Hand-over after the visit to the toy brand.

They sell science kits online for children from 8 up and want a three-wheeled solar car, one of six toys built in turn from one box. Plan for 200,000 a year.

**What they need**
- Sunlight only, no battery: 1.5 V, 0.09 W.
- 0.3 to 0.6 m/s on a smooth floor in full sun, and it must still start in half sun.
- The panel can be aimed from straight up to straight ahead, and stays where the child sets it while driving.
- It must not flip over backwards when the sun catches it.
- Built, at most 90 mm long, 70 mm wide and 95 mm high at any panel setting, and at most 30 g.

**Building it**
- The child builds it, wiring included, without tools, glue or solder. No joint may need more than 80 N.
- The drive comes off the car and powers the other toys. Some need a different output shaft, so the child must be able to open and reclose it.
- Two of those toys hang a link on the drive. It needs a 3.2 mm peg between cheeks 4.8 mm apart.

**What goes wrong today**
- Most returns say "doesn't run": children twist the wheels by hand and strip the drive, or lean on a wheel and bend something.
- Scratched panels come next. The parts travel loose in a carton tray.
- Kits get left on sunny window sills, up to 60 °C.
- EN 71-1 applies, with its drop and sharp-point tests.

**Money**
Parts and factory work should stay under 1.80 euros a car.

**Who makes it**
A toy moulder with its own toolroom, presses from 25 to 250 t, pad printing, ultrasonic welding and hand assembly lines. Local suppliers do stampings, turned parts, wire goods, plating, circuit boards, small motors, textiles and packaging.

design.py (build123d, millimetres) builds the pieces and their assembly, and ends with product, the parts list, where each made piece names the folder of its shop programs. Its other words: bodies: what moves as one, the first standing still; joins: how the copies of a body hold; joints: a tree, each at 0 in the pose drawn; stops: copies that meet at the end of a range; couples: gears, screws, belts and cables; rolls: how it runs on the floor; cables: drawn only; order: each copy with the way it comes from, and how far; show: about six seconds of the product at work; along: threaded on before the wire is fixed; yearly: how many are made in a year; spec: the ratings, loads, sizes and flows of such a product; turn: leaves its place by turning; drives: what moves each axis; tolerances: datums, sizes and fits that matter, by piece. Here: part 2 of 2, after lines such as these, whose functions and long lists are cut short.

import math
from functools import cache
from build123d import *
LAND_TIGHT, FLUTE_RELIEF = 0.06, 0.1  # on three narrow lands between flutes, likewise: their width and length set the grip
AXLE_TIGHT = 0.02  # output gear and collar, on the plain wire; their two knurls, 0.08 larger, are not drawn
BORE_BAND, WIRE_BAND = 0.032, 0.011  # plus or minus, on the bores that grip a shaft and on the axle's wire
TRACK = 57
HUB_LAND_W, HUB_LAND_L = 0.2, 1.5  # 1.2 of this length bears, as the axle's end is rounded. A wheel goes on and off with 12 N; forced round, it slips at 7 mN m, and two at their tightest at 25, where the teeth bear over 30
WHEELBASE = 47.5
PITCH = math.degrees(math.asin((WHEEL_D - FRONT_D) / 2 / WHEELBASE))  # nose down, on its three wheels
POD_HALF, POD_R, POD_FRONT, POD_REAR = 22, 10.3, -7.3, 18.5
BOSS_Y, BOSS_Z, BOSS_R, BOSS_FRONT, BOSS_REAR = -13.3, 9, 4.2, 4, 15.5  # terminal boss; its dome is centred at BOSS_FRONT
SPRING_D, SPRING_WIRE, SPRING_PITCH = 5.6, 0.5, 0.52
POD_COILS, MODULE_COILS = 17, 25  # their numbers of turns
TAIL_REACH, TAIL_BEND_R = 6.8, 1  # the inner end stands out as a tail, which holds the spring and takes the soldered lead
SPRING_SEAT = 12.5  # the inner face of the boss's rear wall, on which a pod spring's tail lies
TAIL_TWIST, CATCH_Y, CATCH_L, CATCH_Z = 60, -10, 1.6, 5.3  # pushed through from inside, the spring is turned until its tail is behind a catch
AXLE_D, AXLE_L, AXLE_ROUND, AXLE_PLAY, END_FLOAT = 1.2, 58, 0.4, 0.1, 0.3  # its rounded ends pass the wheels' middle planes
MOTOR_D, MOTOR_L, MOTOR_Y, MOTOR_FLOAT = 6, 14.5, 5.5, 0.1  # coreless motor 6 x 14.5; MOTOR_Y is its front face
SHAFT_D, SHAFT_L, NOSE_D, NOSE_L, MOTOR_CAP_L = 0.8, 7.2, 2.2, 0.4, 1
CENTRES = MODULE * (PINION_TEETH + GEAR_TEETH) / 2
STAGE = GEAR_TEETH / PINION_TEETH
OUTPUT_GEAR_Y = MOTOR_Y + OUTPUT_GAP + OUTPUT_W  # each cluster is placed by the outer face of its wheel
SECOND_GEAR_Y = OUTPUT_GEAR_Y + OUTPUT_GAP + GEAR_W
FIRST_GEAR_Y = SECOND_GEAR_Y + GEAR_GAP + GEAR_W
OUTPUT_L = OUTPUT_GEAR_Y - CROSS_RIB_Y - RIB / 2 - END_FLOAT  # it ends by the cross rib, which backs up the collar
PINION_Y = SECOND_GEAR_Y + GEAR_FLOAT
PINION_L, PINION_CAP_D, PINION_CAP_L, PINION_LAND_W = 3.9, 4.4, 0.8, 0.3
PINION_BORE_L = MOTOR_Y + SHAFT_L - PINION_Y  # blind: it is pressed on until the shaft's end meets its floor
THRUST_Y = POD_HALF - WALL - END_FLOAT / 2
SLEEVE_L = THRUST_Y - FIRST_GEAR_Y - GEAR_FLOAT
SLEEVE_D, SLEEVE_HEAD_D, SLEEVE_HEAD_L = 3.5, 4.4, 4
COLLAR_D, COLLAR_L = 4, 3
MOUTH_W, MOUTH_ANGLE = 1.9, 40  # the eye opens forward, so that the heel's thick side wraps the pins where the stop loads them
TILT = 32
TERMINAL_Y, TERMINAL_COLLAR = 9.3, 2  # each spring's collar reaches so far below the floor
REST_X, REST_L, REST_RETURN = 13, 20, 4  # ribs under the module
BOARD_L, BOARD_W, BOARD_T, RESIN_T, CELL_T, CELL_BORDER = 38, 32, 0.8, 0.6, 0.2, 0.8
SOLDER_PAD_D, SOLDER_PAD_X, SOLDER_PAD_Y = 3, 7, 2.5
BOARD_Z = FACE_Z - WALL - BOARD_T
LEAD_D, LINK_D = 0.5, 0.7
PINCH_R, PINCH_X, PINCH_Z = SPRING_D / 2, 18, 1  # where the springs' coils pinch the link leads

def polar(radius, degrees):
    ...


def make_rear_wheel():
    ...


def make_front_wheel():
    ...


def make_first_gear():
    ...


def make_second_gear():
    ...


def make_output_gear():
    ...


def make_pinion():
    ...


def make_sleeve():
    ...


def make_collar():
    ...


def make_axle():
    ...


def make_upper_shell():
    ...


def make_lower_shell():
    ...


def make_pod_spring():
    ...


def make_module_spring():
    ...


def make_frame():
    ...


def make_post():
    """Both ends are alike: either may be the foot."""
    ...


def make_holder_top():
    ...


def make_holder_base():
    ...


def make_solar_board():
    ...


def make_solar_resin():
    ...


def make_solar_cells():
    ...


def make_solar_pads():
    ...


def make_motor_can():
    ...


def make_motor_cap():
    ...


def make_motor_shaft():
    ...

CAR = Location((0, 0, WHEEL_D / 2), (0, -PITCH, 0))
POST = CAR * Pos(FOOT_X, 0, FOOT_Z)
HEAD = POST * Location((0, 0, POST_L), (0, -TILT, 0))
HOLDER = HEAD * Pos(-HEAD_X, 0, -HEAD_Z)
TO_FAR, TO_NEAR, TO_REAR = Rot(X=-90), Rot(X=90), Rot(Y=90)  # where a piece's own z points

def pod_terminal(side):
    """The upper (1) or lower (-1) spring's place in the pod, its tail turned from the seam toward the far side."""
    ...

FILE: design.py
if __name__ == "__main__":
    assembly = Compound(children=[
        CAR * make_lower_shell(),  # Lower shell-1
        CAR * make_upper_shell(),  # Upper shell-1
        CAR * make_frame(),  # Frame-1
        CAR * Pos(CENTRES, MOTOR_Y) * TO_FAR * make_motor_can(),  # Motor can-1
        CAR * Pos(CENTRES, MOTOR_Y - MOTOR_L) * TO_FAR * make_motor_cap(),  # Motor cap-1
        CAR * Pos(CENTRES, MOTOR_Y) * TO_FAR * make_motor_shaft(),  # Motor shaft-1
        CAR * Pos(CENTRES, PINION_Y + PINION_L) * TO_NEAR * make_pinion(),  # Pinion-1
        CAR * Pos(0, FIRST_GEAR_Y) * TO_NEAR * make_first_gear(),  # First gear-1
        CAR * Pos(CENTRES, SECOND_GEAR_Y) * TO_NEAR * Rot(Z=180) * make_second_gear(),  # Second gear-1
        CAR * Pos(0, OUTPUT_GEAR_Y) * TO_NEAR * make_output_gear(),  # Output gear-1
        CAR * TO_FAR * make_axle(),  # Axle-1
        CAR * Pos(0, THRUST_Y - SLEEVE_L) * TO_FAR * make_sleeve(),  # Sleeve-1
        CAR * Pos(0, -THRUST_Y) * TO_FAR * make_collar(),  # Collar-1
        CAR * Pos(0, -TRACK / 2) * TO_NEAR * make_rear_wheel(),  # Rear wheel-1
        CAR * Pos(0, TRACK / 2) * TO_FAR * make_rear_wheel(),  # Rear wheel-2
        CAR * Pos(-WHEELBASE, 0) * TO_FAR * make_front_wheel(),  # Front wheel-1
        *[CAR * pod_terminal(side) * make_pod_spring() for side in (1, -1)],  # Pod terminal spring
        POST * make_post(),  # Post-1
        HOLDER * make_holder_base(),  # Holder base-1
        HOLDER * make_holder_top(),  # Holder top-1
        *[HOLDER * Location((0, y, BOARD_Z), (180, 0, 0)) * make_module_spring() for y in (-TERMINAL_Y, TERMINAL_Y)],  # Module terminal spring
        HOLDER * Pos(Z=BOARD_Z) * make_solar_board(),  # Solar board-1
        HOLDER * Pos(Z=BOARD_Z + BOARD_T) * make_solar_resin(),  # Solar resin-1
        HOLDER * Pos(Z=BOARD_Z + BOARD_T + RESIN_T - CELL_T) * make_solar_cells(),  # Solar cells-1
        HOLDER * Pos(Z=BOARD_Z) * make_solar_pads(),  # Solar pads-1
    ])


def at(place, x=0, y=0, z=0):
    return [round(v, 3) for v in (place * Pos(x, y, z)).position]


def way(place, x=0, y=0, z=0):
    return [round(v, 4) for v in (place * Pos(x, y, z)).position - place.position]


def lead(diameter, colour, *points):
    """A cable through (body, point, direction); points on the holder and on the post are given in their own frames."""
    places = {"chassis": CAR, "post": POST, "holder": HOLDER}
    return {"d": diameter, "finish": f"{colour} plastic", "through": [[body, at(places[body], *p), way(places[body], *d)] for body, p, d in points]}


def module_lead(side, colour):
    """Soldered at the factory to a pad of the module and to the tail of its spring."""
    pad_z = BOARD_Z - CELL_T - LEAD_D / 2
    return lead(LEAD_D, colour, ("holder", (SOLDER_PAD_X, side * SOLDER_PAD_Y, pad_z), (1, 0, 0)), ("holder", (REST_X - 1.5, side * (SOLDER_PAD_Y + TERMINAL_Y) / 2, pad_z), (0, side, 0)),
                ("holder", (TAIL_REACH, side * TERMINAL_Y, BOARD_Z - SPRING_WIRE / 2), (-1, 0, 0)))


def motor_lead(side, colour):
    """Soldered at the factory to the tail of a pod spring. It is 45 long, so that the cover lies beside the lower shell while its spring is fitted; the slack lies behind the fence."""
    tail = (pod_terminal(side) * Pos(TAIL_REACH, 0, SPRING_WIRE / 2)).position
    coil = [((CENTRES - MOTOR_D / 4, MOTOR_Y - MOTOR_L, 0.7), (0, -1, 0)), ((3.4, -16, 0.8), (0, -1, 0)), ((6.4, -19.4, 1), (1, 0, 0)), ((9.4, -16, 1.3), (0, 1, 0.1)), ((6.4, -12.6, 1.8), (-1, 0, 0.1)),
            ((3.6, -15.4, 2.3), (0, -1, 0.1)), ((6.4, -18.2, 2.7), (1, 0, 0.1)), ((10.6, -12, 2.9), (0.3, 1, 0)), ((tail.X, tail.Y, abs(tail.Z)), (0, 0.3, 1))]
    return lead(LEAD_D, colour, *(("chassis", (x, y, side * z), (u, v, side * w)) for (x, y, z), (u, v, w) in coil))


def bayonet(side):
    """A pod spring's way in: from the seam into the hollow of its boss, rearward through the wall, then turned."""
    return {"turn": {"at": at(CAR, SPRING_SEAT, BOSS_Y, side * BOSS_Z), "axis": REAR, "angle": -side * TAIL_TWIST},
            "path": [way(CAR, x=-POD_COILS * SPRING_PITCH - 0.1), way(CAR, z=-side * 2 * POD_R)]}


def made(folder, material, finish):
    return {"folder": folder, "material": material, "finish": finish}


def grip(diameter, z, band=BORE_BAND):
    """The band on a diameter that a press fit holds by, at this height along the piece's axis. A fluted bore is gauged over its lands."""
    return {"features": [{"at": [round(diameter / 2, 3), 0, round(z, 3)], "size": [-band, band]}]}


def hinge(name, on, moves, place, **more):
    return {"name": name, "type": "hinge", "on": on, "moves": moves, "at": place, "axis": ACROSS, **more}


ACROSS, FAR, NEAR = [0, 1, 0], [0, 1, 0], [0, -1, 0]
UP, REAR, FRONT = way(CAR, z=1), way(CAR, x=1), way(CAR, x=-1)
SUNWARD = way(HOLDER, z=1)
MOUTH_AHEAD, MOUTH_ASIDE = polar(1, MOUTH_ANGLE)
FOOT_RANGE, TILT_RANGE = [-52, 0], [-59.5, round(TILT + PITCH, 1)]  # forward until the holder meets the frame; back until the post is square and the module level
MOTOR_RPM, MOTOR_NM, MOTOR_STALL_NM = 12000, 0.000055, 0.000075
EFFICIENCY = 0.45  # three meshes at 0.9, and the drag of the second gear on the motor's shaft
RATIO = STAGE**3
BLUE, WHITE = "#1f6fd6 plastic", "#ececec plastic"
MOTOR = "coreless motor 6 x 14.5, shaft 0.8, 1.2 V (1.5 V at most), 12000 rpm, 75 mA"
SOLAR = "small solar panel 1.5 V 75 mA, 38 x 32 x 1.4, epoxy, with peel-off film"

product = {
    "name": "Solar wheeler, three-wheeled car of a six-in-one solar kit",
    "yearly": 200000,
    "pieces": {
        "Frame": made("frame", "ABS", BLUE),
        "Post": made("post", "ABS", BLUE),
        "Rear wheel": made("rear_wheel", "ABS", BLUE),
        "Front wheel": made("front_wheel", "ABS", BLUE),
        "Lower shell": made("lower_shell", "ABS", WHITE),
        "Upper shell": made("upper_shell", "ABS", WHITE),
        "Holder base": made("holder_base", "ABS", WHITE),
        "Holder top": made("holder_top", "ABS", WHITE),
        "Pinion": made("pinion", "acetal (POM)", WHITE),
        "First gear": made("first_gear", "PA6", WHITE),
        "Second gear": made("second_gear", "acetal (POM)", WHITE),
        "Output gear": made("output_gear", "PA6", WHITE),
        "Sleeve": made("sleeve", "acetal (POM)", WHITE),
        "Collar": made("collar", "acetal (POM)", WHITE),
        "Axle": made("axle", "stainless steel 304", "stainless steel"),
        "Pod terminal spring": made("pod_spring", "spring steel", "#222222 nickel"),
        "Module terminal spring": made("module_spring", "spring steel", "#222222 nickel"),
        "Motor can": {"bought": MOTOR, "material": "steel, nickel plated", "finish": "nickel", "grams": 1.85},
        "Motor cap": {"bought": MOTOR, "material": "PA6", "finish": WHITE, "grams": 0.05},
        "Motor shaft": {"bought": MOTOR, "material": "stainless steel", "finish": "steel", "grams": 0.1},
        "Solar board": {"bought": SOLAR, "material": "fibreglass and epoxy", "finish": "#0f7a62 plastic", "grams": 1.7},
        "Solar resin": {"bought": SOLAR, "material": "epoxy", "finish": "black plastic", "grams": 0.5},
        "Solar cells": {"bought": SOLAR, "material": "silicon", "finish": "#2c2488 plastic", "grams": 0.4},
        "Solar pads": {"bought": SOLAR, "material": "tinned copper", "finish": "tinned", "grams": 0.01},
    },
    "bodies": {
        "chassis": ["Lower shell-1", "Upper shell-1", "Frame-1", "Motor can-1", "Motor cap-1", "Pod terminal spring-1", "Pod terminal spring-2"],
        "axle": ["Axle-1", "Output gear-1", "Sleeve-1", "Collar-1", "Rear wheel-1", "Rear wheel-2"],
        "second gear": ["Second gear-1"],
        "first gear": ["First gear-1"],
        "rotor": ["Motor shaft-1", "Pinion-1"],
        "front wheel": ["Front wheel-1"],
        "post": ["Post-1"],
        "holder": ["Holder base-1", "Holder top-1", "Module terminal spring-1", "Module terminal spring-2", "Solar board-1", "Solar resin-1", "Solar cells-1", "Solar pads-1"],
    },
    "joins": [
        ["Upper shell-1", "Lower shell-1", "press"],
        ["Motor can-1", "Lower shell-1", "snap"],  # the clip walls also squeeze it
        ["Frame-1", "Upper shell-1", "snap"],
        ["Frame-1", "Lower shell-1", "snap"],
        ["Pod terminal spring-1", "Upper shell-1", "press"],  # the ribs keep it from turning back; its tail lies between wall and catch
        ["Pod terminal spring-2", "Lower shell-1", "press"],
        ["Pinion-1", "Motor shaft-1", "press"],
        *[[copy, "Axle-1", "press"] for copy in ("Output gear-1", "Sleeve-1", "Collar-1", "Rear wheel-1", "Rear wheel-2")],
        ["Front wheel-1", "Frame-1", "snap"],  # it turns freely behind the barbs
        ["Solar cells-1", "Solar resin-1", "glue"],  # the module comes potted, its cells under a skin of clear resin
        ["Solar resin-1", "Solar board-1", "glue"],  # cast on the board
        ["Solar pads-1", "Solar board-1", "glue"],  # the board's own copper
        ["Holder top-1", "Holder base-1", "press"],
        ["Module terminal spring-1", "Holder base-1", "press"],  # its tail is shut in between boss and board
        ["Module terminal spring-2", "Holder base-1", "press"],
    ],
    "tolerances": {  # the press fits of the drive: core pins are trimmed at the mould's trial, and the wire is bought to size
        "Axle": grip(AXLE_D, 0, WIRE_BAND),
        "Rear wheel": grip(AXLE_D - LAND_TIGHT, (AXLE_L - TRACK - HUB_LAND_L) / 2),
        "Sleeve": grip(AXLE_D - LAND_TIGHT, SLEEVE_HEAD_L / 2),
        "Pinion": grip(SHAFT_D - LAND_TIGHT, PINION_L - PINION_BORE_L / 2),
        "Output gear": grip(AXLE_D - AXLE_TIGHT, OUTPUT_L / 2),
        "Collar": grip(AXLE_D - AXLE_TIGHT, COLLAR_L / 2),
    },
    "joints": [
        hinge("axle", "chassis", "axle", at(CAR)),
        hinge("second gear", "chassis", "second gear", at(CAR, CENTRES, SECOND_GEAR_Y)),
        hinge("first gear", "chassis", "first gear", at(CAR, 0, FIRST_GEAR_Y)),
        hinge("rotor", "chassis", "rotor", at(CAR, CENTRES, MOTOR_Y)),
        hinge("front wheel", "chassis", "front wheel", at(CAR, -WHEELBASE)),
        # The lugs press on the post with 13 N at its foot and 10 N at its head: they hold 17 and 13 mN m, against 2.5 and 0.5 of weight.
        hinge("post foot", "chassis", "post", at(POST), range=FOOT_RANGE, holds_by=["Post-1", "Frame-1"]),
        hinge("panel tilt", "post", "holder", at(HEAD), range=TILT_RANGE, holds_by=["Post-1", "Holder base-1"]),
    ],
    "stops": [
        {"joint": "post foot", "at": FOOT_RANGE[1], "between": ["Post-1", "Frame-1"]},
        {"joint": "post foot", "at": FOOT_RANGE[0], "between": ["Holder base-1", "Frame-1"]},
        {"joint": "panel tilt", "at": TILT_RANGE[0], "between": ["Holder base-1", "Frame-1"]},
        {"joint": "panel tilt", "at": TILT_RANGE[1], "between": ["Holder base-1", "Post-1"]},
    ],
    "couples": [
        {"follows": "second gear", "drive": "axle", "ratio": -STAGE, "between": ["Second gear-1", "Output gear-1"]},
        {"follows": "first gear", "drive": "second gear", "ratio": -STAGE, "between": ["First gear-1", "Second gear-1"]},
        {"follows": "rotor", "drive": "first gear", "ratio": -STAGE, "between": ["Pinion-1", "First gear-1"]},
    ],
    "drives": [{"joint": "axle", "by": ["Motor can-1", "Motor shaft-1"], "rated": round(MOTOR_NM * RATIO * EFFICIENCY, 5), "peak": round(MOTOR_STALL_NM * RATIO * EFFICIENCY, 5), "speed": round(6 * MOTOR_RPM / RATIO), "brake": False}],
    # It rests on three wheels at every setting. A start in full sun lifts the nose by 1.5 degrees, until the skid touches on the centre line;
    # the centre of mass is then still ahead of the axle, so the front wheel comes down again as the car reaches its speed.
    "rolls": {"along": [-1, 0, 0], "wheels": [["axle", "Rear wheel-1"], ["front wheel", "Front wheel-1"]], "driven_by": "axle"},
    # One rail: the solar module (1.5 V open, 75 mA at 1.2 V, 95 mA shorted) feeds the motor directly; there is no driver, switch, fuse, brake or sensor.
    # Plus (red): near pad, module lead, near holder spring, link lead, lower pod spring, motor lead, motor.
    # Minus (black): motor, motor lead, upper pod spring, link lead, far holder spring, module lead, far pad. Shade stops the car.
    "cables": [
        module_lead(-1, "red"), module_lead(1, "black"),
        motor_lead(-1, "red"), motor_lead(1, "black"),
        lead(LINK_D, "red",  # the link leads bow out behind the post
             ("holder", (PINCH_R, -TERMINAL_Y, PINCH_Z), (1, 0.2, 0.3)), ("holder", (10.5, -2, 2.5), (0.2, 1, 0)), ("holder", (9, 5.5, 0), (-0.2, 1, -0.6)),
             ("post", (17.5, 22, 9), (0, 0, -1)), ("chassis", (16, 11.5, 12.5), (-0.2, -0.9, -1)), ("chassis", (18, 5, 6.5), (0.5, -0.6, -0.8)),
             ("chassis", (19.8, -1, -3), (0, -0.6, -1)), ("chassis", (PINCH_X, BOSS_Y + PINCH_R, -BOSS_Z), (0, -1, 0))),
        lead(LINK_D, "black",
             ("holder", (PINCH_R, TERMINAL_Y, PINCH_Z), (1, 0, 0)), ("post", (8, 13, 23), (0.6, 0.5, -1)),
             ("post", (13.5, 17, 11), (0, 0, -1)), ("chassis", (14.5, 11.5, 13.5), (-0.4, -0.8, -1)), ("chassis", (14.3, 5, 9.2), (0.2, -1, -0.2)),
             ("chassis", (16.2, -4, 7.7), (0.3, -1, 0)), ("chassis", (PINCH_X, BOSS_Y + PINCH_R, BOSS_Z), (0, -1, 0))),
    ],
    "order": [
        {"group": "geared axle", "steps": [  # pressed at the factory against depth stops; no bore passes a knurl but its own
            {"put": ["Axle-1"]},
            {"put": ["Output gear-1"], "from": FAR, "travel": 28},
            {"put": ["First gear-1"], "from": FAR, "travel": 24},
            {"put": ["Sleeve-1"], "from": FAR, "travel": 19},
            {"put": ["Collar-1"], "from": NEAR, "travel": 13}]},
        {"group": "geared motor", "steps": [
            {"put": ["Motor can-1", "Motor cap-1", "Motor shaft-1"]},
            {"put": ["Second gear-1"], "from": FAR, "travel": 9},
            {"put": ["Pinion-1"], "from": FAR, "travel": 6}]},
        {"group": "cover", "steps": [
            {"put": ["Upper shell-1"]},
            {"put": ["Pod terminal spring-1"], **bayonet(1)}]},
        {"group": "solar holder", "steps": [
            {"put": ["Holder base-1"]},
            {"put": ["Module terminal spring-1", "Module terminal spring-2"], "from": SUNWARD, "travel": 18},
            {"put": ["Solar board-1", "Solar resin-1", "Solar cells-1", "Solar pads-1"], "from": SUNWARD, "travel": 8},
            {"put": ["Holder top-1"], "from": SUNWARD, "travel": 8}]},
        {"group": "gear train", "steps": [
            {"put": ["@geared axle"]},
            {"put": ["@geared motor"], "from": REAR, "travel": 14}]},
        {"put": ["Lower shell-1"]},
        {"put": ["@gear train"], "from": UP, "travel": 14},
        {"put": ["Pod terminal spring-2"], **bayonet(-1)},
        {"put": ["@cover"], "from": UP, "travel": 12},
        {"put": ["Frame-1"], "from": FRONT, "travel": 28},
        {"put": ["Rear wheel-1"], "from": NEAR, "travel": 10},
        {"put": ["Rear wheel-2"], "from": FAR, "travel": 10},
        {"put": ["Front wheel-1"], "from": FAR, "travel": 12},
        {"put": ["Post-1"], "turn": {"at": at(POST), "axis": ACROSS, "angle": -90}, "from": way(CAR, -MOUTH_ASIDE, 0, MOUTH_AHEAD), "travel": 10},
        {"put": ["@solar holder"], "turn": {"at": at(HEAD), "axis": ACROSS, "angle": TILT - 90}, "from": way(CAR, -MOUTH_AHEAD, 0, MOUTH_ASIDE), "travel": 14},
    ],
    "show": [
        {"move": {"axle": -540}, "seconds": 2, "steady": True},
        {"move": {"panel tilt": TILT_RANGE[1] - 2}, "seconds": 0.8},
        {"move": {"post foot": -30}, "seconds": 0.8},
        {"move": {"axle": -1080}, "seconds": 2, "steady": True},
        {"move": {"post foot": 0, "panel tilt": 0}, "seconds": 0.8},
    ],
    "spec": {
        "grams": 24,
        "volts": 1.5,
        "watts": 0.09,
        "loads": [{"joint": "axle", "newton_metres": round(MOTOR_STALL_NM * RATIO, 4)}],  # wheels held, motor stalled in full sun, no losses counted
    },
}
